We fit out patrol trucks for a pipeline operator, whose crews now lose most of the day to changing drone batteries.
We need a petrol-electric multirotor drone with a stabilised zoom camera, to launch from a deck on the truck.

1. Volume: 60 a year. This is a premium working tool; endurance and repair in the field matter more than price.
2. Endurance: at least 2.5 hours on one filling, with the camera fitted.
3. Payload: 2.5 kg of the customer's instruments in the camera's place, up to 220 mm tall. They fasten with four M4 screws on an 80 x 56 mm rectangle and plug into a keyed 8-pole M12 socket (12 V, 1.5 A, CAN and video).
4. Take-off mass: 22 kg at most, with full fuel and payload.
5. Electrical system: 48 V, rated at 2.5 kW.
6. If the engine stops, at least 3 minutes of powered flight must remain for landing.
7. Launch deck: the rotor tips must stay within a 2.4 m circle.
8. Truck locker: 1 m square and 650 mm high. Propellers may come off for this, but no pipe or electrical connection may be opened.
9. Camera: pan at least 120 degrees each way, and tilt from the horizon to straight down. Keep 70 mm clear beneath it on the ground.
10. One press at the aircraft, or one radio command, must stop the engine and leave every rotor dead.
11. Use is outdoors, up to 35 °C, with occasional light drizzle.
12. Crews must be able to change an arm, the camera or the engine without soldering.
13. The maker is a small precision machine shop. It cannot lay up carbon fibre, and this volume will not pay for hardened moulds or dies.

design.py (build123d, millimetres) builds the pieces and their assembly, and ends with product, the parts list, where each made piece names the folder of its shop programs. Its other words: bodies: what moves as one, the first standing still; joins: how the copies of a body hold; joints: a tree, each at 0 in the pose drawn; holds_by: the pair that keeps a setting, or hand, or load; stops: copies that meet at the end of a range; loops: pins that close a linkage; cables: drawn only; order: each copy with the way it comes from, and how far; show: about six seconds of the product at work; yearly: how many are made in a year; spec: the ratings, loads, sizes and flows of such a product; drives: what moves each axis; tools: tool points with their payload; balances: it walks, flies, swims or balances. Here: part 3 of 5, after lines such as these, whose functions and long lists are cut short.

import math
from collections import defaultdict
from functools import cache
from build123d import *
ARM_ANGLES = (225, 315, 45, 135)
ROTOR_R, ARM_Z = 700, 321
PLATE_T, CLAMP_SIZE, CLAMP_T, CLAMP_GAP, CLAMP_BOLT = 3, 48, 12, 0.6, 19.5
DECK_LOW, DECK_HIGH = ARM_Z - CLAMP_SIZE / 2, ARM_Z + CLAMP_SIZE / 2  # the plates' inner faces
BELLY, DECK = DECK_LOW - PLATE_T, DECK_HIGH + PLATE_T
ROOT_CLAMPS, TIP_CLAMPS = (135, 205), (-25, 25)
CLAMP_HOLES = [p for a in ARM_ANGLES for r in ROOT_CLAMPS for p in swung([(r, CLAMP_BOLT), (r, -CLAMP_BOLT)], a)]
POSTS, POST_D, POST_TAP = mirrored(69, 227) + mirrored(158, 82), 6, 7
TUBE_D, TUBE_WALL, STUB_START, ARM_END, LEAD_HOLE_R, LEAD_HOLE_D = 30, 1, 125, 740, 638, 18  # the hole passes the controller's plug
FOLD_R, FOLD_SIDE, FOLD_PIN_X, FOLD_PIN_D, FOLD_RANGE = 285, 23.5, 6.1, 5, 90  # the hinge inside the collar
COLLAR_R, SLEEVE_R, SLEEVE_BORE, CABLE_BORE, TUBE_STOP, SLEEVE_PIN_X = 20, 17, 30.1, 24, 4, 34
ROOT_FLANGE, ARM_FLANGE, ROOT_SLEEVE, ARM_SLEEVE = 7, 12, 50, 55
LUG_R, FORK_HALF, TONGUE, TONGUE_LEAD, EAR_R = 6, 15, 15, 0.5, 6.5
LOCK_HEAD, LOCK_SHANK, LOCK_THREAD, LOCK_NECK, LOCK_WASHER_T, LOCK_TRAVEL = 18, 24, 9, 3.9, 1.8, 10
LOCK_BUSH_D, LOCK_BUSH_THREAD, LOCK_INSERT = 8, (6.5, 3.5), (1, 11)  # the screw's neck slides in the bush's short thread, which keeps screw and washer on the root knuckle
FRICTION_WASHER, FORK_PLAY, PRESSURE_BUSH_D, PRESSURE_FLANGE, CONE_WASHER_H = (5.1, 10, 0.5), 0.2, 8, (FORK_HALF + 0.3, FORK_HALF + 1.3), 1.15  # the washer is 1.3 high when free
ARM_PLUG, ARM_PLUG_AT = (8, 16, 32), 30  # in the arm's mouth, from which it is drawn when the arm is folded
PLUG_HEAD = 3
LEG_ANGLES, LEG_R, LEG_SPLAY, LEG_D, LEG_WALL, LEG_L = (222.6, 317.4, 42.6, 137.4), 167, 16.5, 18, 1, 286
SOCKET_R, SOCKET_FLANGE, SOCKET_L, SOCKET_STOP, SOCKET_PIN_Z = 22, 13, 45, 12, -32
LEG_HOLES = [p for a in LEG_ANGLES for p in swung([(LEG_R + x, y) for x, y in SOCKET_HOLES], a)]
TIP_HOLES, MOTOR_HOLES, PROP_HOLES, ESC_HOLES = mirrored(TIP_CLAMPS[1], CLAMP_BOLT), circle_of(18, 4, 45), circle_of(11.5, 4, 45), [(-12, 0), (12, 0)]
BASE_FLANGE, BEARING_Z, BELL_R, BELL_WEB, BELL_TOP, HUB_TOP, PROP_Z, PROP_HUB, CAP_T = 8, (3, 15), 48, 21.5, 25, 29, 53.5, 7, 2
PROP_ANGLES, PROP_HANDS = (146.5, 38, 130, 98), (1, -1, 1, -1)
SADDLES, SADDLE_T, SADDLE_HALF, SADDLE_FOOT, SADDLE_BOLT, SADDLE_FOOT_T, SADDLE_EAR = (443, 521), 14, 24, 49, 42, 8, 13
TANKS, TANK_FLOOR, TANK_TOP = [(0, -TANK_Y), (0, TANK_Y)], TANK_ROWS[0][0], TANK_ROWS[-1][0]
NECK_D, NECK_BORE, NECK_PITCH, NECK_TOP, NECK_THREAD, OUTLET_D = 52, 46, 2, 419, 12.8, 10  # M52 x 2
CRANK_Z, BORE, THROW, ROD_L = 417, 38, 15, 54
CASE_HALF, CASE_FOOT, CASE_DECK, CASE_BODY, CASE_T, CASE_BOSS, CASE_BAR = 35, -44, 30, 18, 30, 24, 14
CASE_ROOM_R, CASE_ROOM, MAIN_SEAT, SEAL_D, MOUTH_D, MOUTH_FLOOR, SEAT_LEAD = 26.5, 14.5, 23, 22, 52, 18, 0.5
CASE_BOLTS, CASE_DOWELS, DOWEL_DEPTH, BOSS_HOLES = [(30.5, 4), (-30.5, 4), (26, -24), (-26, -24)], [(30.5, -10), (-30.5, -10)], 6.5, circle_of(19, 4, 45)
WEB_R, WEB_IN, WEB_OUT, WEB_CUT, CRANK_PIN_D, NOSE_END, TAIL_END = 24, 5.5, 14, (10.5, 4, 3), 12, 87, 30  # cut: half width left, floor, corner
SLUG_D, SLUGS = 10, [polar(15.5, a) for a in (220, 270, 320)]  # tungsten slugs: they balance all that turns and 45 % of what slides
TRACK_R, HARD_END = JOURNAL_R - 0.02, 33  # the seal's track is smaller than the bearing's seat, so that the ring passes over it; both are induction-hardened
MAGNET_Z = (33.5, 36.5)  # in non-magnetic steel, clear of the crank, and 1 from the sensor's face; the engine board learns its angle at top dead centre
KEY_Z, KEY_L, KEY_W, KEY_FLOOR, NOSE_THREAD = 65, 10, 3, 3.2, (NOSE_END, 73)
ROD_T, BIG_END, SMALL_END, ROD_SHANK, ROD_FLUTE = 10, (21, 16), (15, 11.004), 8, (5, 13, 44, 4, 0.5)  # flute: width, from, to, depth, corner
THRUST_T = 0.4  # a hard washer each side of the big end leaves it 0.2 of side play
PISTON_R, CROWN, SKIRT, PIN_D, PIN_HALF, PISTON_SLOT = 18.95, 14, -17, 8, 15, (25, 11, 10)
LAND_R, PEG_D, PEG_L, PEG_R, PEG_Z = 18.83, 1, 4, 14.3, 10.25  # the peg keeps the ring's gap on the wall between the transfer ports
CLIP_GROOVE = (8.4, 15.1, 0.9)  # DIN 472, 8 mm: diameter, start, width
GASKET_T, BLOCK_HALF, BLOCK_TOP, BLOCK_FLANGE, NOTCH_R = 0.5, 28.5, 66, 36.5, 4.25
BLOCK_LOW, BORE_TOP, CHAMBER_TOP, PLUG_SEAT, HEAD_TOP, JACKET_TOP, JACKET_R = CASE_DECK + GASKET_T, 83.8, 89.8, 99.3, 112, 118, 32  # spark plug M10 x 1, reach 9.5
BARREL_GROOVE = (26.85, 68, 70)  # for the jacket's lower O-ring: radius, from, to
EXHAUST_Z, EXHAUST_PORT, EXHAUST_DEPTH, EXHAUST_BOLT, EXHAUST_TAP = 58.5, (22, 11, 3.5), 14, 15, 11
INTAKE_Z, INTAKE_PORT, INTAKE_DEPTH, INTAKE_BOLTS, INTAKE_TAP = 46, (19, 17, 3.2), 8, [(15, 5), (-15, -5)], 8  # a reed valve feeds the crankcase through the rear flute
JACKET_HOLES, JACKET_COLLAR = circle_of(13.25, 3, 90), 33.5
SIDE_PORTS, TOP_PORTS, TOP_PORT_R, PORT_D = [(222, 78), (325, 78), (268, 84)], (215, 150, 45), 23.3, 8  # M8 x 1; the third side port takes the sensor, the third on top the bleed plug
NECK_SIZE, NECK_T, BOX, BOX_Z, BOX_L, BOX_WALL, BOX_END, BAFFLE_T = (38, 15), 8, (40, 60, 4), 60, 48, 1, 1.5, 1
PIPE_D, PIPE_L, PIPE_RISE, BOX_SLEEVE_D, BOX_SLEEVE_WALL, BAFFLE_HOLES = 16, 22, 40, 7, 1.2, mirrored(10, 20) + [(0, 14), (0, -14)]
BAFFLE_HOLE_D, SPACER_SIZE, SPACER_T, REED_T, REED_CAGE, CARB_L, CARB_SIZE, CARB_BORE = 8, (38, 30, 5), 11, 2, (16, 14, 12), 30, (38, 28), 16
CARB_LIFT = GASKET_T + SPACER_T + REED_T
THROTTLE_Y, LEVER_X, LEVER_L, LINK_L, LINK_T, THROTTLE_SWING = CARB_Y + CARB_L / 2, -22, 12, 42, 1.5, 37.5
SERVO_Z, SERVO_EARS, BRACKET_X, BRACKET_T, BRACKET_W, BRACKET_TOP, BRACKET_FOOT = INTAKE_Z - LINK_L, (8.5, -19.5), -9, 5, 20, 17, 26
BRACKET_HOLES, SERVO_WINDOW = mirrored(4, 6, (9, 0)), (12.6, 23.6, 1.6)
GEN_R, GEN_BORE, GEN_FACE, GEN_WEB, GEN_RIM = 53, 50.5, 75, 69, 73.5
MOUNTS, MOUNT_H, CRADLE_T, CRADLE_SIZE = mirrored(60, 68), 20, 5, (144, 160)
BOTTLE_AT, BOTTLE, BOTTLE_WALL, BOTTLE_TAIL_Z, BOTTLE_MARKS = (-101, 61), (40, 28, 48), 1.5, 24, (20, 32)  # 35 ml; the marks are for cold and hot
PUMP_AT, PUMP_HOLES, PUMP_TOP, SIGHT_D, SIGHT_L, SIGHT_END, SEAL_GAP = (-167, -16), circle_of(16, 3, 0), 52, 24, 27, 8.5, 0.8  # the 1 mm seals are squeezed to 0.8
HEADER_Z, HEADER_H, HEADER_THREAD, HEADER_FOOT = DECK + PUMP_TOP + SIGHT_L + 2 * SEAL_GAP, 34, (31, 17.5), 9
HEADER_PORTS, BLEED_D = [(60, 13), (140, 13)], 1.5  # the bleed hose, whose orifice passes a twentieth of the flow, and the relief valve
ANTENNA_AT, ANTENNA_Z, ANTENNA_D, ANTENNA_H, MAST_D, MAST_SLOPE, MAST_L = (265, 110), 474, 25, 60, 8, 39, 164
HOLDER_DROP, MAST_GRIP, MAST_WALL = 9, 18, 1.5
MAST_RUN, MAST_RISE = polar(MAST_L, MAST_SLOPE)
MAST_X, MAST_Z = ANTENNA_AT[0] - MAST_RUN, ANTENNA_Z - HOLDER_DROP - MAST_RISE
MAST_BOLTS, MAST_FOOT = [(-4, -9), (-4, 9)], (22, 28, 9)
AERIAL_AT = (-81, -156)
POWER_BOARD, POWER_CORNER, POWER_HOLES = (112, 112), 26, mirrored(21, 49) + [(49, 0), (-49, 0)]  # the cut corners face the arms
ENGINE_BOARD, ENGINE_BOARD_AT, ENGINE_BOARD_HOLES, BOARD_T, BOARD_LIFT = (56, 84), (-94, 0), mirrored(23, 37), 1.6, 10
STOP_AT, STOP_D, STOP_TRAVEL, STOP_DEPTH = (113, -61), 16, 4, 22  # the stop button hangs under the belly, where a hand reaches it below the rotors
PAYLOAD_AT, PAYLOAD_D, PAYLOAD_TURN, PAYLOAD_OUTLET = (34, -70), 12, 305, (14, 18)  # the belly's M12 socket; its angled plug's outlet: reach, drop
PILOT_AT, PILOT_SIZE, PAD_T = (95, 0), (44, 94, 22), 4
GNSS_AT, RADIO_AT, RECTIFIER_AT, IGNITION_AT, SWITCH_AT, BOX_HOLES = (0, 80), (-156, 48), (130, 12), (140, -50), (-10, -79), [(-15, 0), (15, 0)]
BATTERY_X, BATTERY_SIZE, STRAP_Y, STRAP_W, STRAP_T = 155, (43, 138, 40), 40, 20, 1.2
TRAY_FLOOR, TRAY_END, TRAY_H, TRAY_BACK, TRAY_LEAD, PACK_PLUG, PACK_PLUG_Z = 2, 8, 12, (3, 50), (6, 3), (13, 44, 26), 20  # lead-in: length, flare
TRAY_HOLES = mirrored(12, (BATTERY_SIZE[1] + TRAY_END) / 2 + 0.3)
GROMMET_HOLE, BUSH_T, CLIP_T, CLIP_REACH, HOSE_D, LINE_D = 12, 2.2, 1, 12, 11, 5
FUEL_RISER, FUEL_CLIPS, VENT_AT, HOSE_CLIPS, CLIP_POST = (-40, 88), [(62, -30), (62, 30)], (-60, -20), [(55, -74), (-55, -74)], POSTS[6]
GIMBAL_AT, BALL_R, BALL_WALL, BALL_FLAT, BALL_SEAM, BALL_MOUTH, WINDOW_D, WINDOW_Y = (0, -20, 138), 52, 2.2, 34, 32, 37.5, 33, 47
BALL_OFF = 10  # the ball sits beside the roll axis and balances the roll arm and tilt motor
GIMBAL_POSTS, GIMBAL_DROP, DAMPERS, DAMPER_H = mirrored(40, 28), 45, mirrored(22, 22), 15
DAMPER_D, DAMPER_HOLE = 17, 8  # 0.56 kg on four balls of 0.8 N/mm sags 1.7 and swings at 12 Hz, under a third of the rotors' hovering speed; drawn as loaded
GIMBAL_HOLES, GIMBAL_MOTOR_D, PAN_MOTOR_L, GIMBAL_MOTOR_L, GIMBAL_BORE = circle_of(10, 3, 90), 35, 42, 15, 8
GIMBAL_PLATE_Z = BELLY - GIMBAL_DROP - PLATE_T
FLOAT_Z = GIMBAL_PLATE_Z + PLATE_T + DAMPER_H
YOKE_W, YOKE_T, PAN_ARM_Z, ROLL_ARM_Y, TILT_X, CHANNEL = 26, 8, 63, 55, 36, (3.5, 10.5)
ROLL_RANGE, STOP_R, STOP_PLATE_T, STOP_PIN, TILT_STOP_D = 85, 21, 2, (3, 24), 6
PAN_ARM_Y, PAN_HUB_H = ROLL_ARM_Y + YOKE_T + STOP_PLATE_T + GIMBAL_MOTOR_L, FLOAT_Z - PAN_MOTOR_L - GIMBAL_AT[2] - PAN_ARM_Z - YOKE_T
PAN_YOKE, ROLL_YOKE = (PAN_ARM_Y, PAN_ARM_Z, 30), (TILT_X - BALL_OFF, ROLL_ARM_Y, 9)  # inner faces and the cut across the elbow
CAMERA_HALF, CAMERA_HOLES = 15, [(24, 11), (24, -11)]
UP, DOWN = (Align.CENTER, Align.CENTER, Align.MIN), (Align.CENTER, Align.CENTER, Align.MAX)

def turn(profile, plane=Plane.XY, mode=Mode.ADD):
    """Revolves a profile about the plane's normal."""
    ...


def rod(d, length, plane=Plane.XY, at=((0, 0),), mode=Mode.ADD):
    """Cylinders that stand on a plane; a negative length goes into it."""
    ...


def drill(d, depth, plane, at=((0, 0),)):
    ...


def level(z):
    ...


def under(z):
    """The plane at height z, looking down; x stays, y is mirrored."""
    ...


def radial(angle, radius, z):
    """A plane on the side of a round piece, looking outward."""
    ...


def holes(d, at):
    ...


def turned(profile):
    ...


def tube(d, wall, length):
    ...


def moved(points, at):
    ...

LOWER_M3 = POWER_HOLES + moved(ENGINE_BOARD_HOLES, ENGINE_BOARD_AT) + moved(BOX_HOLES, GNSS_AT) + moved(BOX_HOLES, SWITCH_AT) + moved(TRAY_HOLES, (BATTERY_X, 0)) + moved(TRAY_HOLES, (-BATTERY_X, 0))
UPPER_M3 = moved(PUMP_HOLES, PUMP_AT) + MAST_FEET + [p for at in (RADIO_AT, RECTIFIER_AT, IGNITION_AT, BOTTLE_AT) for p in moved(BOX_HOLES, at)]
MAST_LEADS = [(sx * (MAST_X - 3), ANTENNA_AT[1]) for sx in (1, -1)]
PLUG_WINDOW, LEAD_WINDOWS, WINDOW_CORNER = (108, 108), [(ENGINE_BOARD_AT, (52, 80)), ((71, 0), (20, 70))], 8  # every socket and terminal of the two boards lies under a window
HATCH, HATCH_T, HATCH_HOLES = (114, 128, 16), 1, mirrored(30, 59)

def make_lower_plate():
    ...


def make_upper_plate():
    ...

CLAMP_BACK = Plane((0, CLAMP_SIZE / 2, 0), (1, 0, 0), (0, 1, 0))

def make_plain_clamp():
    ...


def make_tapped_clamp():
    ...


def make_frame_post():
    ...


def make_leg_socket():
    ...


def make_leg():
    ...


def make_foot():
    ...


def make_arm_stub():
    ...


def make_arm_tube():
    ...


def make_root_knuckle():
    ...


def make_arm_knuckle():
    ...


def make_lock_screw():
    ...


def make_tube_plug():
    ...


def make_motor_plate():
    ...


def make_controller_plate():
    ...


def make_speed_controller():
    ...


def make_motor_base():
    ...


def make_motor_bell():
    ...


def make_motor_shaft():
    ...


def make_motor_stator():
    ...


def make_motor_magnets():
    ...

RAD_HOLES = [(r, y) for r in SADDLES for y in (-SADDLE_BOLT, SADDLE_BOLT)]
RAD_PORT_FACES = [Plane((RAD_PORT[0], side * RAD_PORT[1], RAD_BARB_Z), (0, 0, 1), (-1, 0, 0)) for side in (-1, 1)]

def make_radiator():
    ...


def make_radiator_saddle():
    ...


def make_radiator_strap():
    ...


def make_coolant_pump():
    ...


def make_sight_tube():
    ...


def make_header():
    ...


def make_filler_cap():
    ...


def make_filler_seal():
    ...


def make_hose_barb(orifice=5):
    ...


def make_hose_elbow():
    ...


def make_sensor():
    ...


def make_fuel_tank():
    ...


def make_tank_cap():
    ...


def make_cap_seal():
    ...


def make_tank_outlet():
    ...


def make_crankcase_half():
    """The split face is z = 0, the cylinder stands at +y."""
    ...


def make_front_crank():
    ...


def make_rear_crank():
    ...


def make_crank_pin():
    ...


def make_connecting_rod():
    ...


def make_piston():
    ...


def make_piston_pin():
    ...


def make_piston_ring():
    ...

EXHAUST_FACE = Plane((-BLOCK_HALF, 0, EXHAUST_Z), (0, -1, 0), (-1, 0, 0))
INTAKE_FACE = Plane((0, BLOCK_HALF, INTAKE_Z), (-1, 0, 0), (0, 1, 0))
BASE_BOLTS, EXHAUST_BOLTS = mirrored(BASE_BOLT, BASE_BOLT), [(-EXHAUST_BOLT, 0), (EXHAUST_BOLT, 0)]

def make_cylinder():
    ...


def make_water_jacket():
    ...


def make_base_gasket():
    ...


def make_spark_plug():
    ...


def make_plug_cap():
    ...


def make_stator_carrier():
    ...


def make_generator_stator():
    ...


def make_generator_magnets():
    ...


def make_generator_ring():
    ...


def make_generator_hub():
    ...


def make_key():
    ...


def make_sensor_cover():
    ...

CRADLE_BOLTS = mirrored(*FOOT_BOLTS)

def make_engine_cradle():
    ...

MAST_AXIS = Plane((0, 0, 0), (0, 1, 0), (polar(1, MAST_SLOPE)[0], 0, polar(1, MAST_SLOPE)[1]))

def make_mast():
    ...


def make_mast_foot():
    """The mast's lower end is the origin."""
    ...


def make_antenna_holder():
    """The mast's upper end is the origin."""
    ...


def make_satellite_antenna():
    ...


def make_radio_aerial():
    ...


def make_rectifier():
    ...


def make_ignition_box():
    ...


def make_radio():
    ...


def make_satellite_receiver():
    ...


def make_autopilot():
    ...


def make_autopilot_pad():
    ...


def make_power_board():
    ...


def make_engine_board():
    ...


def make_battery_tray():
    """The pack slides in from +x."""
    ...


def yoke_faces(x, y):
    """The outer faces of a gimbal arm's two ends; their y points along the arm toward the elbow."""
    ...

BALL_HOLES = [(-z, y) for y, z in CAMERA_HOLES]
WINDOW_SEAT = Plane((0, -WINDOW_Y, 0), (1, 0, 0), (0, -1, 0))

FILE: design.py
# ---------------------------------------------------------------- standard parts
CAP_HEADS = {2: (3.8, 1.5), 2.5: (4.5, 2), 3: (5.5, 2.5), 4: (7, 3), 5: (8.5, 4)}  # diameter, key
BUTTON_HEADS = {2.5: (4.7, 1.4, 1.5), 3: (5.7, 1.65, 2), 4: (7.6, 2.2, 2.5), 6: (10.5, 3.3, 4)}  # diameter, height, key


def hex_socket(key, top, depth):
    with BuildSketch(level(top), mode=Mode.PRIVATE) as socket:
        RegularPolygon(key / 2, 6, major_radius=False)
    extrude(socket.sketch, -depth, mode=Mode.SUBTRACT)


@cache
def make_cap_screw(d, length):
    head, key = CAP_HEADS[d]
    with BuildPart() as screw:
        turn([(0, -length), (d / 2, -length, 0.12 * d), (d / 2, 0), (head / 2, 0), (head / 2, d, 0.1 * d), (0, d)])
        hex_socket(key, d, 0.55 * d)
    return screw.part


@cache
def make_button_screw(d, length):
    head, height, key = BUTTON_HEADS[d]
    with BuildPart() as screw:
        turn([(0, -length), (d / 2, -length, 0.12 * d), (d / 2, 0), (head / 2, 0), (head / 2, 0.15 * height), (0.43 * head, 0.55 * height), (0.27 * head, height), (0, height)])
        hex_socket(key, height, 0.6 * height)
    return screw.part


@cache
def make_hexagon(d, flats, height, collar=0, dome=0):
    """Nuts and standoffs."""
    with BuildPart() as nut:
        with BuildSketch():
            RegularPolygon(flats / 2, 6, major_radius=False)
        extrude(amount=height)
        if collar or dome:
            rod(0.95 * flats, collar or dome, level(height))
        if dome:
            fillet(nut.edges().sort_by(Axis.Z)[-1], 0.45 * flats)
        rod(d, 1.5 * height if dome else height + collar, mode=Mode.SUBTRACT)
    return nut.part


@cache
def make_sleeve(bore, d, low, high):
    """Inserts, needle bearings, inner rings, lip seals, dowels and magnets."""
    with BuildPart() as sleeve:
        rod(d, high - low, level(low))
        if bore:
            drill(bore, high - low, level(high))
    return sleeve.part


@cache
def make_outer_ring(bore, shield, d, width):
    return turned([(bore / 2, 0.3), (shield / 2, 0.3), (shield / 2, 0), (d / 2, 0, 0.3), (d / 2, width, 0.3), (shield / 2, width), (shield / 2, width - 0.3), (bore / 2, width - 0.3)])


@cache
def make_circlip(bore, d, thickness):
    with BuildPart() as clip:
        tube(d, (d - bore) / 2, thickness)
        with Locations((d / 2, 0, 0)):
            Box(d, 0.25 * bore, 3 * thickness, mode=Mode.SUBTRACT)
    return clip.part


@cache
def make_o_ring(bore, cord):
    with BuildPart() as ring:
        Torus((bore + cord) / 2, cord / 2)
    return ring.part


@cache
def make_rubber_mount(d, height, thread, depth):
    with BuildPart() as mount:
        turn([(0, 0), (d / 2, 0), (d / 2, 2), (d / 2 - 1, height / 2), (d / 2, height - 2), (d / 2, height), (0, height)])
        drill(thread, depth, level(height))
        drill(thread, depth, under(0))
    return mount.part

@cache
def make_damping_ball():
    """A hollow ball between two plates, with a neck that is pulled through each."""
    neck, lip, wall, middle = DAMPER_HOLE / 2, DAMPER_HOLE / 2 + 1.5, 1, DAMPER_H / 2
    with BuildPart() as ball:
        with BuildSketch(Plane.XZ):
            with BuildLine():
                for side in (-1, 1):
                    Polyline(*[(r, middle + side * (middle + z)) for r, z in ((lip, 0), (neck, 0), (neck, PLATE_T), (lip, PLATE_T), (neck, PLATE_T + 2), (2.5, PLATE_T + 2), (2.5, -wall), (lip - wall / 2, -wall))])
                ThreePointArc((lip, 0), (DAMPER_D / 2, middle), (lip, DAMPER_H))
                ThreePointArc((lip - wall / 2, wall), (DAMPER_D / 2 - wall, middle), (lip - wall / 2, DAMPER_H - wall))
            make_face()
        revolve(axis=Axis.Z)
    return ball.part


@cache
def make_fold_pin():
    shoulder = 2 * FORK_HALF + 0.1
    with BuildPart() as pin:
        turn([(0, -shoulder - 8), (2, -shoulder - 8, 0.5), (2, -shoulder), (2.48, -shoulder, 0.2), (2.48, 0), (4.5, 0), (4.5, 4, 0.4), (0, 4)])
        hex_socket(3, 4, 2.5)
    return pin.part


@cache
def make_grommet():
    r = LEAD_HOLE_D / 2
    return turned([(4.75, -1.5), (r + 1.5, -1.5), (r + 1.5, 0), (r, 0), (r, 4.6), (r + 0.7, 4.6), (r - 1, 6), (7, 6), (4.75, 1)])


@cache
def make_snap_bush():
    r = GROMMET_HOLE / 2
    with BuildPart() as bush:
        turn([(4.75, -3, 0.3), (r - 0.4, -3), (r + 0.4, -0.1), (r, -0.1), (r, PLATE_T), (7.5, PLATE_T), (7.5, PLATE_T + 1.5, 0.5), (4.75, PLATE_T + 1.5, 0.5)])
        with Locations((0, 0, PLATE_T)), PolarLocations(r, 6):
            Box(r, 1.2, 10, align=DOWN, mode=Mode.SUBTRACT)
    return bush.part


@cache
def make_edge_trim(width, length, corner=WINDOW_CORNER, wall=1):
    with BuildPart() as trim:
        with BuildSketch(level(-wall), level(PLATE_T)):
            RectangleRounded(width + 3, length + 3, corner + 1.5)
        extrude(amount=wall)
        with BuildSketch():
            RectangleRounded(width, length, corner)
        extrude(amount=PLATE_T)
        with BuildSketch(level(-wall)):
            RectangleRounded(width - 2 * wall, length - 2 * wall, corner - wall)
        extrude(amount=PLATE_T + 2 * wall, mode=Mode.SUBTRACT)
    return trim.part


@cache
def make_p_clip(d):
    """The screw is on the z axis, and the line runs along y through the loop at +x."""
    with BuildPart() as clip:
        with BuildSketch(Plane.XZ):
            with Locations((CLIP_REACH, d / 2 + CLIP_T)):
                Circle(d / 2 + CLIP_T - 0.1)
            with Locations((CLIP_REACH, 0)):
                Rectangle(CLIP_REACH + 4.5, CLIP_T, align=(Align.MAX, Align.MIN))
            holes(d, [(CLIP_REACH, d / 2 + CLIP_T + 0.05)])
        extrude(amount=4.5, both=True)
        drill(4.3, CLIP_T, level(CLIP_T))
    return clip.part


# ---------------------------------------------------------------- where the pieces sit, in the order of assembly
# Bought screws without a lock nut are set in medium threadlocker. Nothing is soldered in the frame: the lower deck's leads are plugged while it lies open, and the upper deck's
# through its windows, before the hatch goes on. An arm or its controller unplugs at the fold, a payload at the belly. Only the power board needs the engine lifted off its
# four mounts; with their plugs and terminals undone and their pillars unscrewed from below, both boards come out through the left battery bay.
PLACES, BODIES, JOINS, ORDER = defaultdict(list), defaultdict(list, frame=[]), [], []
FLIP, BELOW = Rot(0, 180, 0), (0, 0, -1)


def toward(place, way):
    return [round(v, 4) for v in (place * Pos(*way)).position - place.position]


def spot(place, *point):
    return [round(v, 2) for v in (place * Pos(*point)).position]


def fit(steps, piece, places, body="frame", way=(0, 0, 1), travel=30, join=None, **how):
    """Places copies of a piece, each coming from its own direction `way`. join: (other copy, kind). Gives the last copy's name."""
    first = len(steps)
    for place in places if isinstance(places, list) else [places]:
        PLACES[piece].append(place)
        copy = f"{piece}-{len(PLACES[piece])}"
        BODIES[body].append(copy)
        step = how or {"from": toward(place, way), "travel": travel}
        same = [s for s in steps[first:] if s.get("from") == step.get("from")]
        if same:
            same[0]["put"].append(copy)
        else:
            steps.append({"put": [copy], **step})
        if join:
            JOINS.append([copy, *join])
    return copy


def with_last(steps, piece, place, body, join=None):
    """The other part of a bought unit, which goes in with the part before it."""
    copy = fit([], piece, place, body, join=join)
    steps[-1]["put"].append(copy)
    return copy


def fit_group(steps, name, group, place, way, travel):
    steps += [{"group": name, "steps": group}, {"put": ["@" + name], "from": toward(place, way), "travel": travel}]


def pattern(place, points, z=0, flip=False):
    return [place * Pos(x, y, z) * (FLIP if flip else Pos()) for x, y in points]


def cap_screws(steps, d, length, places, body="frame"):
    return fit(steps, f"Cap screw M{d}x{length}", places, body, travel=length + 2)


def button_screws(steps, d, length, places, body="frame"):
    return fit(steps, f"Button screw M{d}x{length}", places, body, travel=length + 2)


def bearing(steps, size, place, way, body, turns_with, travel=25):
    """Gives its outer and its inner ring."""
    return fit(steps, f"Bearing {size} outer ring", place, body, way, travel), with_last(steps, f"Bearing {size} inner ring", place, turns_with)


WORLD, ENGINE, GIMBAL = Pos(), Pos(0, 0, CRANK_Z), Pos(*GIMBAL_AT)
ARMS = [Rot(0, 0, a) for a in ARM_ANGLES]
BAYS = [Rot(0, 0, angle) * Pos(BATTERY_X, 0, DECK_LOW) for angle in (0, 180)]
ALONG, BACK_UP, BACK_DOWN = Rot(0, 90, 0), Plane((0, 0, 0), (0, 1, 0), (1, 0, 0)).location, Plane((0, 0, 0), (0, -1, 0), (1, 0, 0)).location
FRONT, REAR = ENGINE * Rot(90, 0, 0), ENGINE * Rot(0, 0, 180) * Rot(90, 0, 0)
STOP, PAYLOAD = Pos(*STOP_AT, BELLY) * FLIP, Pos(*PAYLOAD_AT, BELLY) * Rot(0, 0, PAYLOAD_TURN) * FLIP
LEVERS = Plane((LEVER_X, THROTTLE_Y, CRANK_Z), (0, 0, 1), (-1, 0, 0)).location


def flange_back(arm):
    """On the back of a root knuckle's flange, at the lock, looking inboard."""
    return arm * Pos(FOLD_R - ROOT_FLANGE, -FOLD_SIDE, ARM_Z) * Rot(0, -90, 0)


def pinned_clamps(steps, places, body):
    """A pair of clamp halves on a plate. The first gets the spring pin, pressed in until it meets the plate."""
    clamp, _ = (fit(steps, "Tapped clamp", place, body, (0, -1, 0)) for place in places)
    fit(steps, "Spring pin", places[0] * CLAMP_BACK.location * FLIP, body, travel=15, join=(clamp, "press"))


def lay_lower_deck():
    plate = fit(ORDER, "Lower plate", Pos(0, 0, BELLY))
    fit(ORDER, "Snap bush", Pos(*FUEL_RISER, BELLY), travel=8, join=(plate, "snap"))
    fit(ORDER, "Payload socket", PAYLOAD, travel=12)
    fit(ORDER, "Socket nut", Pos(*PAYLOAD_AT, DECK_LOW), travel=10)
    fit(ORDER, "Stop switch", STOP)
    with_last(ORDER, "Stop button", STOP, "stop")
    fit(ORDER, "Switch nut", Pos(*STOP_AT, DECK_LOW))
    fit(ORDER, "Tank trim", pattern(WORLD, TANKS, BELLY), travel=8, join=(plate, "snap"))
    fit(ORDER, "Hose clip", [Pos(*p, BELLY) * Rot(0, 0, 90) * FLIP for p in HOSE_CLIPS])
    fit(ORDER, "Fuel line clip", [Pos(*p, BELLY) * Rot(0, 0, 180) * FLIP for p in FUEL_CLIPS])
    button_screws(ORDER, 4, 10, pattern(WORLD, HOSE_CLIPS + FUEL_CLIPS, BELLY - CLIP_T, flip=True))
    fit(ORDER, "Lock nut M4", pattern(WORLD, HOSE_CLIPS + FUEL_CLIPS, DECK_LOW), travel=12)
    for arm in ARMS:
        pinned_clamps(ORDER, [arm * Pos(r, 0, ARM_Z) * BACK_DOWN for r in ROOT_CLAMPS], "frame")
    button_screws(ORDER, 4, 12, pattern(WORLD, CLAMP_HOLES, BELLY, flip=True))
    for k, angle in enumerate(LEG_ANGLES, 1):
        at, leg = Rot(0, 0, angle) * Pos(LEG_R, 0, BELLY) * Rot(0, -LEG_SPLAY, 0), []
        fit(leg, "Leg socket", at)
        strut = fit(leg, "Leg", at * Pos(0, 0, -SOCKET_STOP), way=BELOW, travel=40)
        cap_screws(leg, 3, 30, at * radial(90, 12, SOCKET_PIN_Z).location)  # through socket and leg: with it out, the leg pulls free
        fit(leg, "Lock nut M3", at * radial(270, 12, SOCKET_PIN_Z).location, travel=10)
        fit(leg, "Foot", at * Pos(0, 0, -SOCKET_STOP - LEG_L), way=BELOW, join=(strut, "press"))
        fit_group(ORDER, f"leg {k}", leg, WORLD, BELOW, 20)
    button_screws(ORDER, 4, 10, pattern(WORLD, LEG_HOLES, DECK_LOW))
    fit(ORDER, "Gimbal standoff", pattern(WORLD, moved(GIMBAL_POSTS, GIMBAL_AT), BELLY - GIMBAL_DROP), way=BELOW)
    button_screws(ORDER, 4, 10, pattern(WORLD, moved(GIMBAL_POSTS, GIMBAL_AT), DECK_LOW))
    fit(ORDER, "Radio aerial", Pos(*AERIAL_AT, BELLY), way=BELOW)
    fit(ORDER, "Vent valve", Pos(*VENT_AT, BELLY), way=BELOW)
    fit(ORDER, "Thin nut M6", pattern(WORLD, [AERIAL_AT, VENT_AT], DECK_LOW))
    fit(ORDER, "Frame post", pattern(WORLD, POSTS, DECK_LOW))
    standoffs = POWER_HOLES + moved(ENGINE_BOARD_HOLES, ENGINE_BOARD_AT)
    fit(ORDER, "Board standoff", pattern(WORLD, standoffs, DECK_LOW))
    for k, at in enumerate(BAYS, 1):
        bay = []
        tray = fit(bay, "Battery tray", at)
        fit(bay, "Insert M3", pattern(at, TRAY_HOLES, flip=True), travel=8, join=(tray, "press"))  # all inserts are melted in
        fit_group(ORDER, f"tray {k}", bay, WORLD, (0, 0, 1), 55)
    fit(ORDER, "Satellite receiver", Pos(*GNSS_AT, DECK_LOW))
    fit(ORDER, "Pack switch", Pos(*SWITCH_AT, DECK_LOW))
    button_screws(ORDER, 3, 8, pattern(WORLD, [p for p in POSTS if p != CLIP_POST] + LOWER_M3, BELLY, flip=True))
    fit(ORDER, "Hose clip", Pos(*CLIP_POST, BELLY) * Rot(0, 0, 90) * FLIP)
    button_screws(ORDER, 3, 10, Pos(*CLIP_POST, BELLY - CLIP_T) * FLIP)
    fit(ORDER, "Power board", Pos(0, 0, DECK_LOW + BOARD_LIFT))
    fit(ORDER, "Engine board", Pos(*ENGINE_BOARD_AT, DECK_LOW + BOARD_LIFT))
    button_screws(ORDER, 3, 6, pattern(WORLD, standoffs, DECK_LOW + BOARD_LIFT + BOARD_T))
    pad = fit(ORDER, "Autopilot pad", Pos(*PILOT_AT, DECK_LOW), join=(plate, "glue"))
    fit(ORDER, "Autopilot", Pos(*PILOT_AT, DECK_LOW + PAD_T), join=(pad, "glue"))
    for k, arm in enumerate(ARMS, 1):
        fold, root = arm * Pos(FOLD_R, 0, ARM_Z) * ALONG, []
        stub = fit(root, "Arm stub", arm * Pos(STUB_START, 0, ARM_Z) * ALONG)
        knuckle = fit(root, "Root knuckle", fold, travel=55, join=(stub, "glue"))
        fit(root, "Lock bush", flange_back(arm), travel=10, join=(knuckle, "press"))
        button_screws(root, 3, 4, fold * radial(90, SLEEVE_R, -SLEEVE_PIN_X).location)
        fit_group(ORDER, f"root {k}", root, WORLD, (0, 0, 1), 50)
        fit(ORDER, "Plain clamp", [arm * Pos(r, 0, ARM_Z) * BACK_UP for r in ROOT_CLAMPS], way=(0, 1, 0))
    for k, (at, angle) in enumerate(zip(TANKS, (0, 180)), 1):
        side, tank = Pos(*at) * Rot(0, 0, angle), []
        shell = fit(tank, "Fuel tank", side)
        fit(tank, "Tank outlet", side * Pos(0, 0, TANK_FLOOR), way=BELOW, travel=170, join=(shell, "snap"))
        fit(tank, "Cap seal", side * Pos(0, 0, NECK_TOP))
        fit(tank, "Tank cap", side * Pos(0, 0, NECK_TOP))
        fit_group(ORDER, f"tank {k}", tank, WORLD, (0, 0, 1), 125)


def lay_upper_deck():
    deck = []
    plate = fit(deck, "Upper plate", Pos(0, 0, DECK_HIGH))
    fit(deck, "Snap bush", Pos(*FUEL_RISER, DECK_HIGH), travel=8, join=(plate, "snap"))
    fit(deck, "Tank trim", pattern(WORLD, TANKS, DECK_HIGH), travel=8, join=(plate, "snap"))
    for piece, (at, _) in zip(("Long edge trim", "Short edge trim"), LEAD_WINDOWS):
        fit(deck, piece, Pos(*at, DECK_HIGH), travel=8, join=(plate, "snap"))
    fit(deck, "Cable bush", pattern(WORLD, MAST_LEADS, DECK_HIGH), way=BELOW, travel=8, join=(plate, "press"))
    fit(deck, "Engine mount", pattern(WORLD, MOUNTS, DECK))
    button_screws(deck, 6, 8, pattern(WORLD, MOUNTS, DECK_HIGH, flip=True))
    for piece, at in (("Rectifier", RECTIFIER_AT), ("Ignition box", IGNITION_AT), ("Radio", RADIO_AT), ("Coolant pump", PUMP_AT), ("Recovery bottle", BOTTLE_AT)):
        fit(deck, piece, Pos(*at, DECK))
    for k, (side, angle) in enumerate(((1, 0), (-1, 180)), 1):
        at, mast = Pos(side * MAST_X, ANTENNA_AT[1], MAST_Z) * Rot(0, 0, angle), []
        top, slope = at * Pos(MAST_RUN, 0, MAST_RISE), tuple(MAST_AXIS.z_dir)
        foot = fit(mast, "Mast foot", at)
        fit(mast, "Insert M3", pattern(at, MAST_BOLTS, DECK - MAST_Z, flip=True), travel=8, join=(foot, "press"))
        pole = fit(mast, "Mast", at * MAST_AXIS.location, join=(foot, "glue"))
        holder = fit(mast, "Antenna holder", top, way=slope, join=(pole, "glue"))
        fit(mast, "Satellite antenna", top * Pos(0, 0, HOLDER_DROP), join=(holder, "glue"))
        fit_group(deck, f"mast {k}", mast, WORLD, (0, 0, 1), 20)
    button_screws(deck, 3, 8, pattern(WORLD, UPPER_M3, DECK_HIGH, flip=True))
    sight, header = Pos(*PUMP_AT, DECK + PUMP_TOP + SEAL_GAP), Pos(*PUMP_AT, HEADER_Z)
    fit(deck, "Sight seal", sight * Pos(0, 0, -SEAL_GAP))
    fit(deck, "Sight tube", sight)
    fit(deck, "Sight seal", sight * Pos(0, 0, SIGHT_L))
    fit(deck, "Header", header)
    for piece, (angle, z) in zip(("Bleed barb", "Relief valve"), HEADER_PORTS):  # every M8 x 1 port is sealed with thread sealant
        fit(deck, piece, header * radial(angle, 13.5, z).location)
    fit(deck, "Filler seal", header * Pos(0, 0, HEADER_H))
    fit(deck, "Filler cap", header * Pos(0, 0, HEADER_H + SEAL_GAP))
    fit_group(ORDER, "upper deck", deck, WORLD, (0, 0, 1), 95)
    button_screws(ORDER, 4, 35, pattern(WORLD, CLAMP_HOLES, DECK))
    button_screws(ORDER, 3, 8, pattern(WORLD, POSTS, DECK))


def lay_hatch():
    fit(ORDER, "Hatch", Pos(0, 0, DECK))
    button_screws(ORDER, 3, 4, pattern(WORLD, HATCH_HOLES, DECK + HATCH_T))


def lay_motor(k, at, steps):
    body, rotor, motor, bell = f"arm {k}", f"rotor {k}", [], []
    spun = at * Rot(0, 0, PROP_ANGLES[k - 1] - ARM_ANGLES[k - 1])
    base = fit(motor, "Motor base", at, body)
    fit(motor, "Motor stator", at, body, join=(base, "press"))
    lower = bearing(motor, 6801, at * Pos(0, 0, BEARING_Z[0]), BELOW, body, rotor)
    cup = fit(bell, "Motor bell", spun, rotor)
    fit(bell, "Motor magnets", spun, rotor, BELOW, join=(cup, "glue"))
    shaft = fit(bell, "Motor shaft", spun, rotor, BELOW, 70, (cup, "press"))
    upper = bearing(bell, 6801, at * Pos(0, 0, BEARING_Z[1]), BELOW, body, rotor)
    for outer, inner in (lower, upper):
        JOINS.extend([[outer, base, "glue"], [inner, shaft, "press"]])
    fit_group(motor, f"bell {k}", bell, at, (0, 0, 1), 30)
    fit(motor, "Shaft circlip", spun * Pos(0, 0, BEARING_Z[0] - 1), rotor, BELOW, 10, (shaft, "snap"))
    fit_group(steps, f"motor {k}", motor, at, (0, 0, 1), 20)
    button_screws(steps, 4, 10, pattern(at, MOTOR_HOLES, -PLATE_T, flip=True), body)


def lay_radiator(k, arm, steps):
    body, cooler = f"arm {k}", []
    fit(cooler, "Radiator", arm, body)
    fit(cooler, "Hose barb", [arm * face.location for face in RAD_PORT_FACES], body)
    for r in SADDLES:
        saddle = fit(cooler, "Radiator saddle", arm * Pos(r, 0, ARM_Z) * BACK_UP, body, (0, 1, 0))
        fit(cooler, "Insert M3", pattern(arm, [(r, -CLAMP_BOLT), (r, CLAMP_BOLT)], ARM_Z - 0.5), body, travel=8, join=(saddle, "press"))
    button_screws(cooler, 3, 14, pattern(arm, RAD_HOLES, DECK_LOW + SADDLE_FOOT_T), body)
    fit_group(steps, f"radiator {k}", cooler, arm, BELOW, 30)
    fit(steps, "Radiator strap", [arm * Pos(r, 0, ARM_Z) * BACK_UP for r in SADDLES], body, (0, 1, 0))
    button_screws(steps, 3, 18, pattern(arm, [(r, y) for r in SADDLES for y in (-CLAMP_BOLT, CLAMP_BOLT)], ARM_Z + SADDLE_EAR), body)


def lay_arm(k, arm):
    body, fold, tip = f"arm {k}", arm * Pos(FOLD_R, 0, ARM_Z) * ALONG, arm * Pos(ROTOR_R, 0, 0)
    steps, head, controller, lead, pin = [], [], [], [], arm * Pos(FOLD_R + FOLD_PIN_X, FOLD_SIDE, ARM_Z)
    strut = fit(steps, "Arm tube", fold * Pos(0, 0, TUBE_STOP), body)
    sleeve = fit(lead, "Plug sleeve", fold * Pos(0, 0, ARM_PLUG_AT), body, join=(strut, "press"))
    fit(lead, "Arm plug", fold * Pos(0, 0, ARM_PLUG_AT), body, BELOW, 35, (sleeve, "press"))
    fit_group(steps, f"arm lead {k}", lead, fold, BELOW, 65)
    knuckle = fit(steps, "Arm knuckle", fold, body, BELOW, 60, (strut, "glue"))
    fit(steps, "Friction washer", [side * Pos(0, 0, TONGUE / 2) for side in (pin, pin * FLIP)], body, travel=5, join=(knuckle, "glue"))
    fit(steps, "Thread insert", fold * Pos(0, -FOLD_SIDE), body, BELOW, 14)
    button_screws(steps, 3, 4, fold * radial(90, SLEEVE_R, SLEEVE_PIN_X).location, body)
    fit(steps, "Tube plug", arm * Pos(ARM_END + PLUG_HEAD, 0, ARM_Z) * Rot(0, -90, 0), body, BELOW, 20, (strut, "glue"))
    fit(steps, "Grommet", arm * Pos(LEAD_HOLE_R, 0, ARM_Z - TUBE_D / 2), body, BELOW, 10, (strut, "snap"))
    fit(head, "Motor plate", tip * Pos(0, 0, DECK_HIGH), body)
    pinned_clamps(head, [tip * Pos(x, 0, ARM_Z) * BACK_UP for x in TIP_CLAMPS[::-1]], body)
    button_screws(head, 4, 12, pattern(tip, TIP_HOLES, DECK), body)
    lay_motor(k, tip * Pos(0, 0, DECK), head)
    fit_group(steps, f"motor head {k}", head, arm, (0, 0, 1), 30)
    fit(steps, "Plain clamp", [tip * Pos(x, 0, ARM_Z) * BACK_DOWN for x in TIP_CLAMPS], body, (0, 1, 0))
    fit(controller, "Speed controller", tip * Pos(0, 0, BELLY), body)
    fit(controller, "Controller plate", tip * Pos(0, 0, BELLY), body)
    button_screws(controller, 3, 8, pattern(tip, ESC_HOLES, DECK_LOW), body)
    fit_group(steps, f"controller {k}", controller, arm, BELOW, 20)
    button_screws(steps, 4, 35, pattern(tip, TIP_HOLES, BELLY, flip=True), body)
    if k <= 2:
        lay_radiator(k, arm, steps)
    fit_group(ORDER, f"whole arm {k}", steps, arm, (1, 0, 0), 30)
    fit(ORDER, "Pressure bush", pin * FLIP, travel=10)
    fit(ORDER, "Fold pin", pin * Pos(0, 0, FORK_HALF), travel=42)
    fit(ORDER, "Cone washer", pin * FLIP * Pos(0, 0, PRESSURE_FLANGE[1]), travel=10)
    fit(ORDER, "Lock nut M4", pin * FLIP * Pos(0, 0, PRESSURE_FLANGE[1] + CONE_WASHER_H), travel=12)
    seat = flange_back(arm) * Pos(0, 0, LOCK_BUSH_THREAD[0])
    fit(ORDER, "Lock washer", seat, f"lock {k}", travel=5)
    fit(ORDER, "Lock screw", seat * Pos(0, 0, LOCK_WASHER_T), f"lock {k}", travel=LOCK_SHANK + 1)


def lay_short_block(engine):
    crank, web, piston = [], [], []
    big_end, small_end = FRONT * Pos(0, THROW), FRONT * Pos(0, THROW + ROD_L)
    front = fit(crank, "Front crank", FRONT, "crank")
    fit(crank, "Balance slug", pattern(FRONT, SLUGS), "crank", BELOW, 10, (front, "press"))  # slugs and pin are pressed until they meet the anvil behind the web
    pin = fit(crank, "Crank pin", big_end, "crank", BELOW, join=(front, "press"))
    fit(crank, "Thrust washer", big_end * Pos(0, 0, WEB_IN - THRUST_T), "crank", BELOW)
    fit(crank, "Big end bearing", big_end, "rod", BELOW)
    fit(crank, "Connecting rod", big_end, "rod", BELOW)
    fit(crank, "Thrust washer", big_end * Pos(0, 0, -WEB_IN), "crank", BELOW)
    rear = fit(web, "Rear crank", REAR, "crank", join=(pin, "press"))
    fit(web, "Balance slug", pattern(REAR, SLUGS), "crank", BELOW, 10, (rear, "press"))
    holder = fit(web, "Magnet holder", REAR, "crank", join=(rear, "press"))
    fit(web, "Trigger magnet", REAR * Pos(0, 0, MAGNET_Z[0]), "crank", join=(holder, "glue"))
    fit_group(crank, "rear web", web, REAR, (0, 0, 1), 25)
    rings = []
    for side, journal in ((FRONT, front), (REAR, rear)):  # pressed on by the inner ring, with a plate between the webs behind it
        outer, inner = bearing(crank, 6001, side * Pos(0, 0, MAIN_SEAT - 8), (0, 0, 1), "frame", "crank", NOSE_END)
        JOINS.append([inner, journal, "press"])
        rings.append(outer)
    cases = [fit(engine, "Crankcase half", FRONT)]  # at 150 C its seat is 0.07 larger than the bearing, which drops in
    fit(engine, "Dowel", pattern(FRONT, CASE_DOWELS, -6), way=BELOW, join=(cases[0], "press"))
    fit_group(engine, "crankshaft", crank, REAR, (0, 0, 1), 90)
    cases.append(fit(engine, "Crankcase half", REAR, travel=45))  # as hot; the split faces have a film of sealant
    for side, case, outer in zip((FRONT, REAR), cases, rings):  # the seals go in last, over a sleeve
        JOINS.append([outer, case, "press"])
        fit(engine, "Crank seal", side * Pos(0, 0, MAIN_SEAT + 0.5), travel=70, join=(case, "press"))
    cap_screws(engine, 4, 45, pattern(FRONT, CASE_BOLTS, CASE_BODY))
    fit(engine, "Lock nut M4", pattern(REAR, CASE_BOLTS, CASE_BODY), travel=12)
    fit(engine, "Base gasket", ENGINE * Pos(0, 0, CASE_DECK), travel=55)
    fit(engine, "Small end bearing", small_end, "rod", travel=12)
    top = ENGINE * Pos(0, 0, THROW + ROD_L)
    slug = fit(piston, "Piston", top, "piston")
    fit(piston, "Ring peg", top * radial(0, PEG_R, PEG_Z).location, "piston", travel=6, join=(slug, "press"))
    fit(piston, "Piston ring", top * Pos(0, 0, 9.5), "piston", travel=8, join=(slug, "snap"))
    fit_group(engine, "piston", piston, ENGINE, (0, 0, 1), 35)
    fit(engine, "Piston pin", small_end, "piston", travel=40)
    fit(engine, "Pin clip", [top * radial(side, CLIP_GROOVE[1] + 0.05, 0).location for side in (90, 270)], "piston", travel=8, join=(slug, "snap"))
    fit(engine, "Cylinder", ENGINE, travel=60)
    cap_screws(engine, 4, 14, pattern(ENGINE, BASE_BOLTS, BLOCK_FLANGE))
    fit(engine, "Barrel O-ring", ENGINE * Pos(0, 0, sum(BARREL_GROOVE[1:]) / 2), travel=45)
    fit(engine, "Head O-ring", ENGINE * Pos(0, 0, HEAD_TOP - 0.575), travel=5)
    fit(engine, "Water jacket", ENGINE, travel=50)
    button_screws(engine, 3, 12, pattern(ENGINE, JACKET_HOLES, JACKET_TOP))
    for piece, (angle, z) in zip(("Hose barb", "Hose barb", "Coolant sensor"), SIDE_PORTS):
        fit(engine, piece, ENGINE * radial(angle, JACKET_R, z).location)
    *elbows, bleed = (ENGINE * Rot(0, 0, a) * Pos(TOP_PORT_R, 0, JACKET_TOP) for a in TOP_PORTS)
    fit(engine, "Hose elbow", elbows)
    fit(engine, "Bleed plug", bleed)
    plug = fit(engine, "Spark plug", ENGINE * Pos(0, 0, PLUG_SEAT))
    fit(engine, "Plug cap", ENGINE * Pos(0, 0, PLUG_SEAT) * Rot(0, 0, -20), travel=45, join=(plug, "press"))


def lay_engine():
    engine, bell, silencer = [], [], []
    lay_short_block(engine)
    fit(engine, "Key", FRONT * Plane((0, KEY_FLOOR, KEY_Z), (0, 0, 1), (0, 1, 0)).location, "crank", travel=6)
    carrier = fit(engine, "Stator carrier", FRONT, travel=60)
    cap_screws(engine, 3, 10, pattern(FRONT, BOSS_HOLES, CASE_T + 4))
    fit(engine, "Generator stator", FRONT, travel=50, join=(carrier, "press"))
    hub = fit(bell, "Generator hub", FRONT * Rot(0, 0, 90), "crank")
    ring = fit(bell, "Generator ring", FRONT, "crank", BELOW, join=(hub, "press"))
    fit(bell, "Generator magnets", FRONT, "crank", BELOW, join=(ring, "glue"))
    fit_group(engine, "generator bell", bell, FRONT, (0, 0, 1), 45)
    fit(engine, "Crank nut", FRONT * Pos(0, 0, GEN_FACE), "crank", travel=12)
    fit(engine, "Sensor cover", REAR)
    cap_screws(engine, 3, 8, pattern(REAR, BOSS_HOLES, CASE_T + 3))
    fit(engine, "Crank sensor", REAR * Pos(0, 0, 42))
    fit(engine, "Engine cradle", ENGINE * Pos(0, 0, CASE_FOOT - CRADLE_T), way=BELOW)
    cap_screws(engine, 5, 14, pattern(ENGINE, CRADLE_BOLTS, CASE_FOOT - CRADLE_T, flip=True))
    stand = ENGINE * Pos(0, THROTTLE_Y, CASE_FOOT)
    fit(engine, "Servo bracket", stand * Rot(90, 0, 0), way=(0, 1, 0))
    button_screws(engine, 3, 10, pattern(stand, BRACKET_HOLES, BRACKET_T))
    servo = LEVERS * Pos(SERVO_Z, 0)
    fit(engine, "Servo case", servo * Rot(0, 0, 180))
    with_last(engine, "Servo horn", servo, "servo")
    cap_screws(engine, 2, 6, pattern(servo, [(z, 0) for z in SERVO_EARS], LEVER_X - BRACKET_X + 2))
    intake = ENGINE * INTAKE_FACE.location
    fit(engine, "Intake gasket", intake)
    fit(engine, "Intake spacer", intake * Pos(0, 0, GASKET_T))
    fit(engine, "Reed valve", intake * Pos(0, 0, GASKET_T + SPACER_T))
    carb = fit(engine, "Carburettor", intake * Pos(0, 0, CARB_LIFT))
    with_last(engine, "Throttle", LEVERS * Pos(INTAKE_Z, 0), "throttle")
    cap_screws(engine, 4, 50, pattern(intake, INTAKE_BOLTS, CARB_LIFT + CARB_L))
    fit(engine, "Air filter", intake * Pos(0, 0, CARB_LIFT + CARB_L + 4.5), join=(carb, "press"))
    fit(engine, "Throttle link", servo * Pos(0, LEVER_L, 0.15), "link")
    fit(engine, "Link pin", servo * Pos(0, LEVER_L), "servo", travel=8)
    fit(engine, "Link pin", servo * Pos(LINK_L, LEVER_L), "throttle", travel=8)
    exhaust = ENGINE * EXHAUST_FACE.location
    box = exhaust * Pos(0, 0, GASKET_T + NECK_T + BOX_END)
    inlet = fit(silencer, "Silencer inlet", box * Pos(0, 0, -BOX_END))  # TIG welded
    fit(silencer, "Silencer sleeve", pattern(box, EXHAUST_BOLTS), join=(inlet, "weld"))
    shell = fit(silencer, "Silencer shell", box * Pos(0, BOX_Z - EXHAUST_Z), travel=55, join=(inlet, "weld"))
    fit(silencer, "Silencer baffle", box * Pos(0, 0, BOX_L - 14), join=(shell, "weld"))
    fit(silencer, "Exhaust neck", exhaust * Pos(0, 0, GASKET_T), way=BELOW, join=(inlet, "weld"))
    lid = fit(silencer, "Silencer lid", box * Pos(0, 0, BOX_L), join=(shell, "weld"))
    fit(silencer, "Tail pipe", box * Pos(0, 0, BOX_L + BOX_END) * Rot(0, 0, 180) * Rot(PIPE_RISE, 0, 0), join=(lid, "weld"))
    fit(engine, "Exhaust gasket", exhaust)
    fit_group(engine, "silencer", silencer, exhaust, (0, 0, 1), 20)
    fit(engine, "Silencer washer", pattern(box, EXHAUST_BOLTS, BOX_L + BOX_END), travel=5)
    cap_screws(engine, 4, 70, pattern(box, EXHAUST_BOLTS, BOX_L + BOX_END + LOCK_WASHER_T))
    fit_group(ORDER, "engine", engine, WORLD, (0, 0, 1), 80)
    button_screws(ORDER, 6, 10, pattern(WORLD, MOUNTS, DECK + MOUNT_H + CRADLE_T))


PAN_ARM, TILT = GIMBAL * BACK_UP, GIMBAL * Pos(-BALL_OFF, 0, 0) * ALONG
PAN_TOP, PAN_BACK = (PAN_ARM * face.location for face in yoke_faces(*PAN_YOKE[:2]))
ROLL_BACK, ROLL_SIDE = (GIMBAL * face.location for face in yoke_faces(*ROLL_YOKE[:2]))


def bushed_arm(piece, place, first, second, body):
    """A gimbal arm with a bush where its lead comes in at the first face, and one where it leaves behind the second. Gives the steps and the arm."""
    steps = []
    arm = fit(steps, piece, place, body)
    fit(steps, "Cable bush", [first * FLIP, second * Pos(0, 0, -YOKE_T)], body, BELOW, 5, (arm, "press"))
    return steps, arm

def lay_gimbal():
    centre, head, spacer, ball = Pos(*GIMBAL_AT[:2]), [], [], []
    floating = fit(head, "Floating plate", centre * Pos(0, 0, FLOAT_Z))
    fit(head, "Pan stator", centre * Pos(0, 0, FLOAT_Z), way=BELOW)
    with_last(head, "Pan rotor", PAN_TOP * Pos(0, 0, PAN_HUB_H), "pan")
    button_screws(head, 2.5, 8, pattern(centre, GIMBAL_HOLES, FLOAT_Z + PLATE_T))
    dampers = [fit(head, "Gimbal damper", place, way=BELOW, join=(floating, "snap")) for place in pattern(centre, DAMPERS, FLOAT_Z - DAMPER_H)]
    plate = fit(head, "Gimbal plate", centre * Pos(0, 0, GIMBAL_PLATE_Z), way=BELOW, travel=35)  # it lies under the floating plate, so a torn ball drops nothing
    JOINS.extend([plate, damper, "snap"] for damper in dampers)
    fit_group(ORDER, "gimbal head", head, WORLD, BELOW, 50)
    button_screws(ORDER, 4, 10, pattern(centre, GIMBAL_POSTS, GIMBAL_PLATE_Z, flip=True))
    hub = fit(spacer, "Pan hub", PAN_TOP, "pan")
    fit(spacer, "Cable bush", PAN_TOP * Pos(0, 0, PAN_HUB_H - BUSH_T), "pan", travel=5, join=(hub, "press"))
    fit_group(ORDER, "pan hub", spacer, WORLD, BELOW, 30)
    hanger, arm = bushed_arm("Pan arm", PAN_ARM, PAN_TOP, PAN_BACK, "pan")
    fit(hanger, "Stop pin", PAN_BACK * Pos(0, STOP_R, -0.5) * FLIP, "pan", BELOW, join=(arm, "press"))
    fit_group(ORDER, "pan arm", hanger, WORLD, BELOW, 30)
    cap_screws(ORDER, 2.5, 25, pattern(PAN_TOP, GIMBAL_HOLES, -YOKE_T, flip=True), "pan")
    floor = TILT_X - GIMBAL_MOTOR_L
    shell = fit(ball, "Ball shell", TILT, "tilt")
    fit(ball, "Camera window", TILT * WINDOW_SEAT.location, "tilt", join=(shell, "glue"))
    fit(ball, "Gimbal rotor", TILT * Pos(0, 0, floor), "tilt")
    with_last(ball, "Gimbal stator", TILT * Pos(0, 0, TILT_X), "roll")
    button_screws(ball, 2.5, 6, pattern(TILT, GIMBAL_HOLES, floor - 3, flip=True), "tilt")
    fit(ball, "Camera", TILT, "tilt", BELOW, 55)
    button_screws(ball, 2.5, 8, pattern(TILT, BALL_HOLES, CAMERA_HALF + 4), "tilt")
    fit(ball, "Ball cover", TILT, "tilt", BELOW)
    button_screws(ball, 2.5, 8, TILT * Pos(0, 0, -CAMERA_HALF - 4) * FLIP, "tilt")
    cradle, _ = bushed_arm("Roll arm", GIMBAL, ROLL_BACK, ROLL_SIDE, "roll")
    fit(cradle, "Roll stop", ROLL_BACK, "roll")
    fit(cradle, "Gimbal rotor", ROLL_BACK * Pos(0, 0, STOP_PLATE_T), "roll")
    with_last(cradle, "Gimbal stator", PAN_BACK * Pos(0, 0, -YOKE_T), "pan")
    button_screws(cradle, 2.5, 14, pattern(ROLL_BACK, GIMBAL_HOLES, -YOKE_T, flip=True), "roll")
    fit_group(cradle, "ball", ball, WORLD, (-1, 0, 0), 60)
    button_screws(cradle, 2.5, 12, pattern(ROLL_SIDE, GIMBAL_HOLES), "roll")
    fit_group(ORDER, "camera cradle", cradle, WORLD, (0, -1, 0), 60)
    button_screws(ORDER, 2.5, 12, pattern(PAN_BACK, GIMBAL_HOLES), "pan")
    fit(ORDER, "Payload plug", PAYLOAD, travel=10)


def lay_batteries_and_propellers():
    for bay in BAYS:
        pack = fit(ORDER, "Battery", bay * Pos(0, 0, TRAY_FLOOR), way=(1, 0, 0), travel=70)
        fit(ORDER, "Battery strap", pattern(bay, [(0, -STRAP_Y), (0, STRAP_Y)]), join=(pack, "tie"), in_place="threaded")  # closed by hook and loop
    for k, (arm, angle, hand) in enumerate(zip(ARMS, PROP_ANGLES, PROP_HANDS), 1):
        at, rotor, top = Pos(*spot(arm, ROTOR_R, 0, DECK)) * Rot(0, 0, angle), f"rotor {k}", PROP_Z + PROP_HUB
        fit(ORDER, "Propeller adapter" if hand > 0 else "Black propeller adapter", at, rotor, travel=45)
        fit(ORDER, "Propeller CCW" if hand > 0 else "Propeller CW", at * Pos(0, 0, PROP_Z), rotor, travel=35)
        fit(ORDER, "Propeller cap", at * Pos(0, 0, top), rotor)
        fit(ORDER, "Dome nut M6", at * Pos(0, 0, top + CAP_T), rotor, travel=10)
        cap_screws(ORDER, 3, 40, pattern(at, PROP_HOLES, top + CAP_T), rotor)


lay_lower_deck()
lay_upper_deck()
for number, frame in enumerate(ARMS, 1):
    lay_arm(number, frame)
lay_gimbal()
lay_hatch()
lay_engine()
lay_batteries_and_propellers()

if __name__ == "__main__":
    assembly = Compound(children=[
        *[at * make_lower_plate() for at in PLACES["Lower plate"]],  # Lower plate
        *[at * make_tapped_clamp() for at in PLACES["Tapped clamp"]],  # Tapped clamp
        *[at * make_leg_socket() for at in PLACES["Leg socket"]],  # Leg socket
        *[at * make_leg() for at in PLACES["Leg"]],  # Leg
        *[at * make_hexagon(3, 5.5, 2.4, 1.6) for at in PLACES["Lock nut M3"]],  # Lock nut M3
        *[at * make_foot() for at in PLACES["Foot"]],  # Foot
        *[at * make_hexagon(4, 7, GIMBAL_DROP) for at in PLACES["Gimbal standoff"]],  # Gimbal standoff
        *[at * make_frame_post() for at in PLACES["Frame post"]],  # Frame post
        *[at * make_hexagon(3, 5.5, BOARD_LIFT) for at in PLACES["Board standoff"]],  # Board standoff
        *[at * make_battery_tray() for at in PLACES["Battery tray"]],  # Battery tray
        *[at * make_sleeve(3, 4, -5, 0) for at in PLACES["Insert M3"]],  # Insert M3
        *[at * make_satellite_receiver() for at in PLACES["Satellite receiver"]],  # Satellite receiver
        *[at * make_power_board() for at in PLACES["Power board"]],  # Power board
        *[at * make_engine_board() for at in PLACES["Engine board"]],  # Engine board
        *[at * make_autopilot_pad() for at in PLACES["Autopilot pad"]],  # Autopilot pad
        *[at * make_autopilot() for at in PLACES["Autopilot"]],  # Autopilot
        *[at * make_radio_aerial() for at in PLACES["Radio aerial"]],  # Radio aerial
        *[at * make_hexagon(6, 10, 3) for at in PLACES["Thin nut M6"]],  # Thin nut M6
        *[at * make_arm_stub() for at in PLACES["Arm stub"]],  # Arm stub
        *[at * make_root_knuckle() for at in PLACES["Root knuckle"]],  # Root knuckle
        *[at * make_plain_clamp() for at in PLACES["Plain clamp"]],  # Plain clamp
        *[at * make_fuel_tank() for at in PLACES["Fuel tank"]],  # Fuel tank
        *[at * make_tank_outlet() for at in PLACES["Tank outlet"]],  # Tank outlet
        *[at * make_cap_seal() for at in PLACES["Cap seal"]],  # Cap seal
        *[at * make_tank_cap() for at in PLACES["Tank cap"]],  # Tank cap
        *[at * make_upper_plate() for at in PLACES["Upper plate"]],  # Upper plate
        *[at * make_rubber_mount(20, MOUNT_H, 6, 6) for at in PLACES["Engine mount"]],  # Engine mount
        *[at * make_rectifier() for at in PLACES["Rectifier"]],  # Rectifier
        *[at * make_ignition_box() for at in PLACES["Ignition box"]],  # Ignition box
        *[at * make_radio() for at in PLACES["Radio"]],  # Radio
        *[at * make_coolant_pump() for at in PLACES["Coolant pump"]],  # Coolant pump
        *[at * make_mast_foot() for at in PLACES["Mast foot"]],  # Mast foot
        *[at * make_mast() for at in PLACES["Mast"]],  # Mast
        *[at * make_antenna_holder() for at in PLACES["Antenna holder"]],  # Antenna holder
        *[at * make_satellite_antenna() for at in PLACES["Satellite antenna"]],  # Satellite antenna
        *[at * make_sight_tube() for at in PLACES["Sight tube"]],  # Sight tube
        *[at * make_header() for at in PLACES["Header"]],  # Header
        *[at * make_hose_barb() for at in PLACES["Hose barb"]],  # Hose barb
        *[at * make_filler_seal() for at in PLACES["Filler seal"]],  # Filler seal
        *[at * make_filler_cap() for at in PLACES["Filler cap"]],  # Filler cap
        *[at * make_arm_tube() for at in PLACES["Arm tube"]],  # Arm tube
        *[at * make_arm_knuckle() for at in PLACES["Arm knuckle"]],  # Arm knuckle
        *[at * make_tube_plug() for at in PLACES["Tube plug"]],  # Tube plug
        *[at * make_grommet() for at in PLACES["Grommet"]],  # Grommet
        *[at * make_motor_plate() for at in PLACES["Motor plate"]],  # Motor plate
        *[at * make_motor_base() for at in PLACES["Motor base"]],  # Motor base
        *[at * make_outer_ring(15.3, 19, 21, 5) for at in PLACES["Bearing 6801 outer ring"]],  # Bearing 6801 outer ring
        *[at * make_sleeve(12, 14.9, 0, 5) for at in PLACES["Bearing 6801 inner ring"]],  # Bearing 6801 inner ring
        *[at * make_motor_stator() for at in PLACES["Motor stator"]],  # Motor stator
        *[at * make_motor_bell() for at in PLACES["Motor bell"]],  # Motor bell
        *[at * make_motor_magnets() for at in PLACES["Motor magnets"]],  # Motor magnets
        *[at * make_motor_shaft() for at in PLACES["Motor shaft"]],  # Motor shaft
        *[at * make_circlip(11.5, 15, 1) for at in PLACES["Shaft circlip"]],  # Shaft circlip
        *[at * make_speed_controller() for at in PLACES["Speed controller"]],  # Speed controller
        *[at * make_controller_plate() for at in PLACES["Controller plate"]],  # Controller plate
        *[at * make_radiator() for at in PLACES["Radiator"]],  # Radiator
        *[at * make_radiator_saddle() for at in PLACES["Radiator saddle"]],  # Radiator saddle
        *[at * make_radiator_strap() for at in PLACES["Radiator strap"]],  # Radiator strap
        *[at * make_fold_pin() for at in PLACES["Fold pin"]],  # Fold pin
        *[at * make_hexagon(4, 7, 3.2, 1.8) for at in PLACES["Lock nut M4"]],  # Lock nut M4
        *[at * make_lock_screw() for at in PLACES["Lock screw"]],  # Lock screw
        *[at * make_connecting_rod() for at in PLACES["Connecting rod"]],  # Connecting rod
        *[at * make_sleeve(CRANK_PIN_D + 0.02, BIG_END[1], -ROD_T / 2, ROD_T / 2) for at in PLACES["Big end bearing"]],  # Big end bearing
        *[at * make_sleeve(PIN_D + 0.02, SMALL_END[1], -ROD_T / 2, ROD_T / 2) for at in PLACES["Small end bearing"]],  # Small end bearing
        *[at * make_front_crank() for at in PLACES["Front crank"]],  # Front crank
        *[at * make_crank_pin() for at in PLACES["Crank pin"]],  # Crank pin
        *[at * make_rear_crank() for at in PLACES["Rear crank"]],  # Rear crank
        *[at * make_sleeve(0, 6, 0, 3) for at in PLACES["Trigger magnet"]],  # Trigger magnet
        *[at * make_crankcase_half() for at in PLACES["Crankcase half"]],  # Crankcase half
        *[at * make_outer_ring(17.5, 24, 28, 8) for at in PLACES["Bearing 6001 outer ring"]],  # Bearing 6001 outer ring
        *[at * make_sleeve(12, 17.1, 0, 8) for at in PLACES["Bearing 6001 inner ring"]],  # Bearing 6001 inner ring
        *[at * make_sleeve(2 * TRACK_R, SEAL_D, 0, 5) for at in PLACES["Crank seal"]],  # Crank seal
        *[at * make_sleeve(0, 4, 0, 12) for at in PLACES["Dowel"]],  # Dowel
        *[at * make_base_gasket() for at in PLACES["Base gasket"]],  # Base gasket
        *[at * make_piston() for at in PLACES["Piston"]],  # Piston
        *[at * make_piston_ring() for at in PLACES["Piston ring"]],  # Piston ring
        *[at * make_piston_pin() for at in PLACES["Piston pin"]],  # Piston pin
        *[at * make_circlip(6.2, 8.4, 0.8) for at in PLACES["Pin clip"]],  # Pin clip
        *[at * make_cylinder() for at in PLACES["Cylinder"]],  # Cylinder
        *[at * make_o_ring(53.7, 1.5) for at in PLACES["Barrel O-ring"]],  # Barrel O-ring
        *[at * make_o_ring(33, 1.5) for at in PLACES["Head O-ring"]],  # Head O-ring
        *[at * make_water_jacket() for at in PLACES["Water jacket"]],  # Water jacket
        *[at * make_sensor() for at in PLACES["Coolant sensor"]],  # Coolant sensor
        *[at * make_hose_elbow() for at in PLACES["Hose elbow"]],  # Hose elbow
        *[at * make_spark_plug() for at in PLACES["Spark plug"]],  # Spark plug
        *[at * make_plug_cap() for at in PLACES["Plug cap"]],  # Plug cap
        *[at * make_key() for at in PLACES["Key"]],  # Key
        *[at * make_stator_carrier() for at in PLACES["Stator carrier"]],  # Stator carrier
        *[at * make_generator_stator() for at in PLACES["Generator stator"]],  # Generator stator
        *[at * make_generator_hub() for at in PLACES["Generator hub"]],  # Generator hub
        *[at * make_generator_ring() for at in PLACES["Generator ring"]],  # Generator ring
        *[at * make_generator_magnets() for at in PLACES["Generator magnets"]],  # Generator magnets
        *[at * make_hexagon(10, 16, 8.4, 3) for at in PLACES["Crank nut"]],  # Crank nut
        *[at * make_sensor_cover() for at in PLACES["Sensor cover"]],  # Sensor cover
        *[at * make_sensor() for at in PLACES["Crank sensor"]],  # Crank sensor
        *[at * make_engine_cradle() for at in PLACES["Engine cradle"]],  # Engine cradle
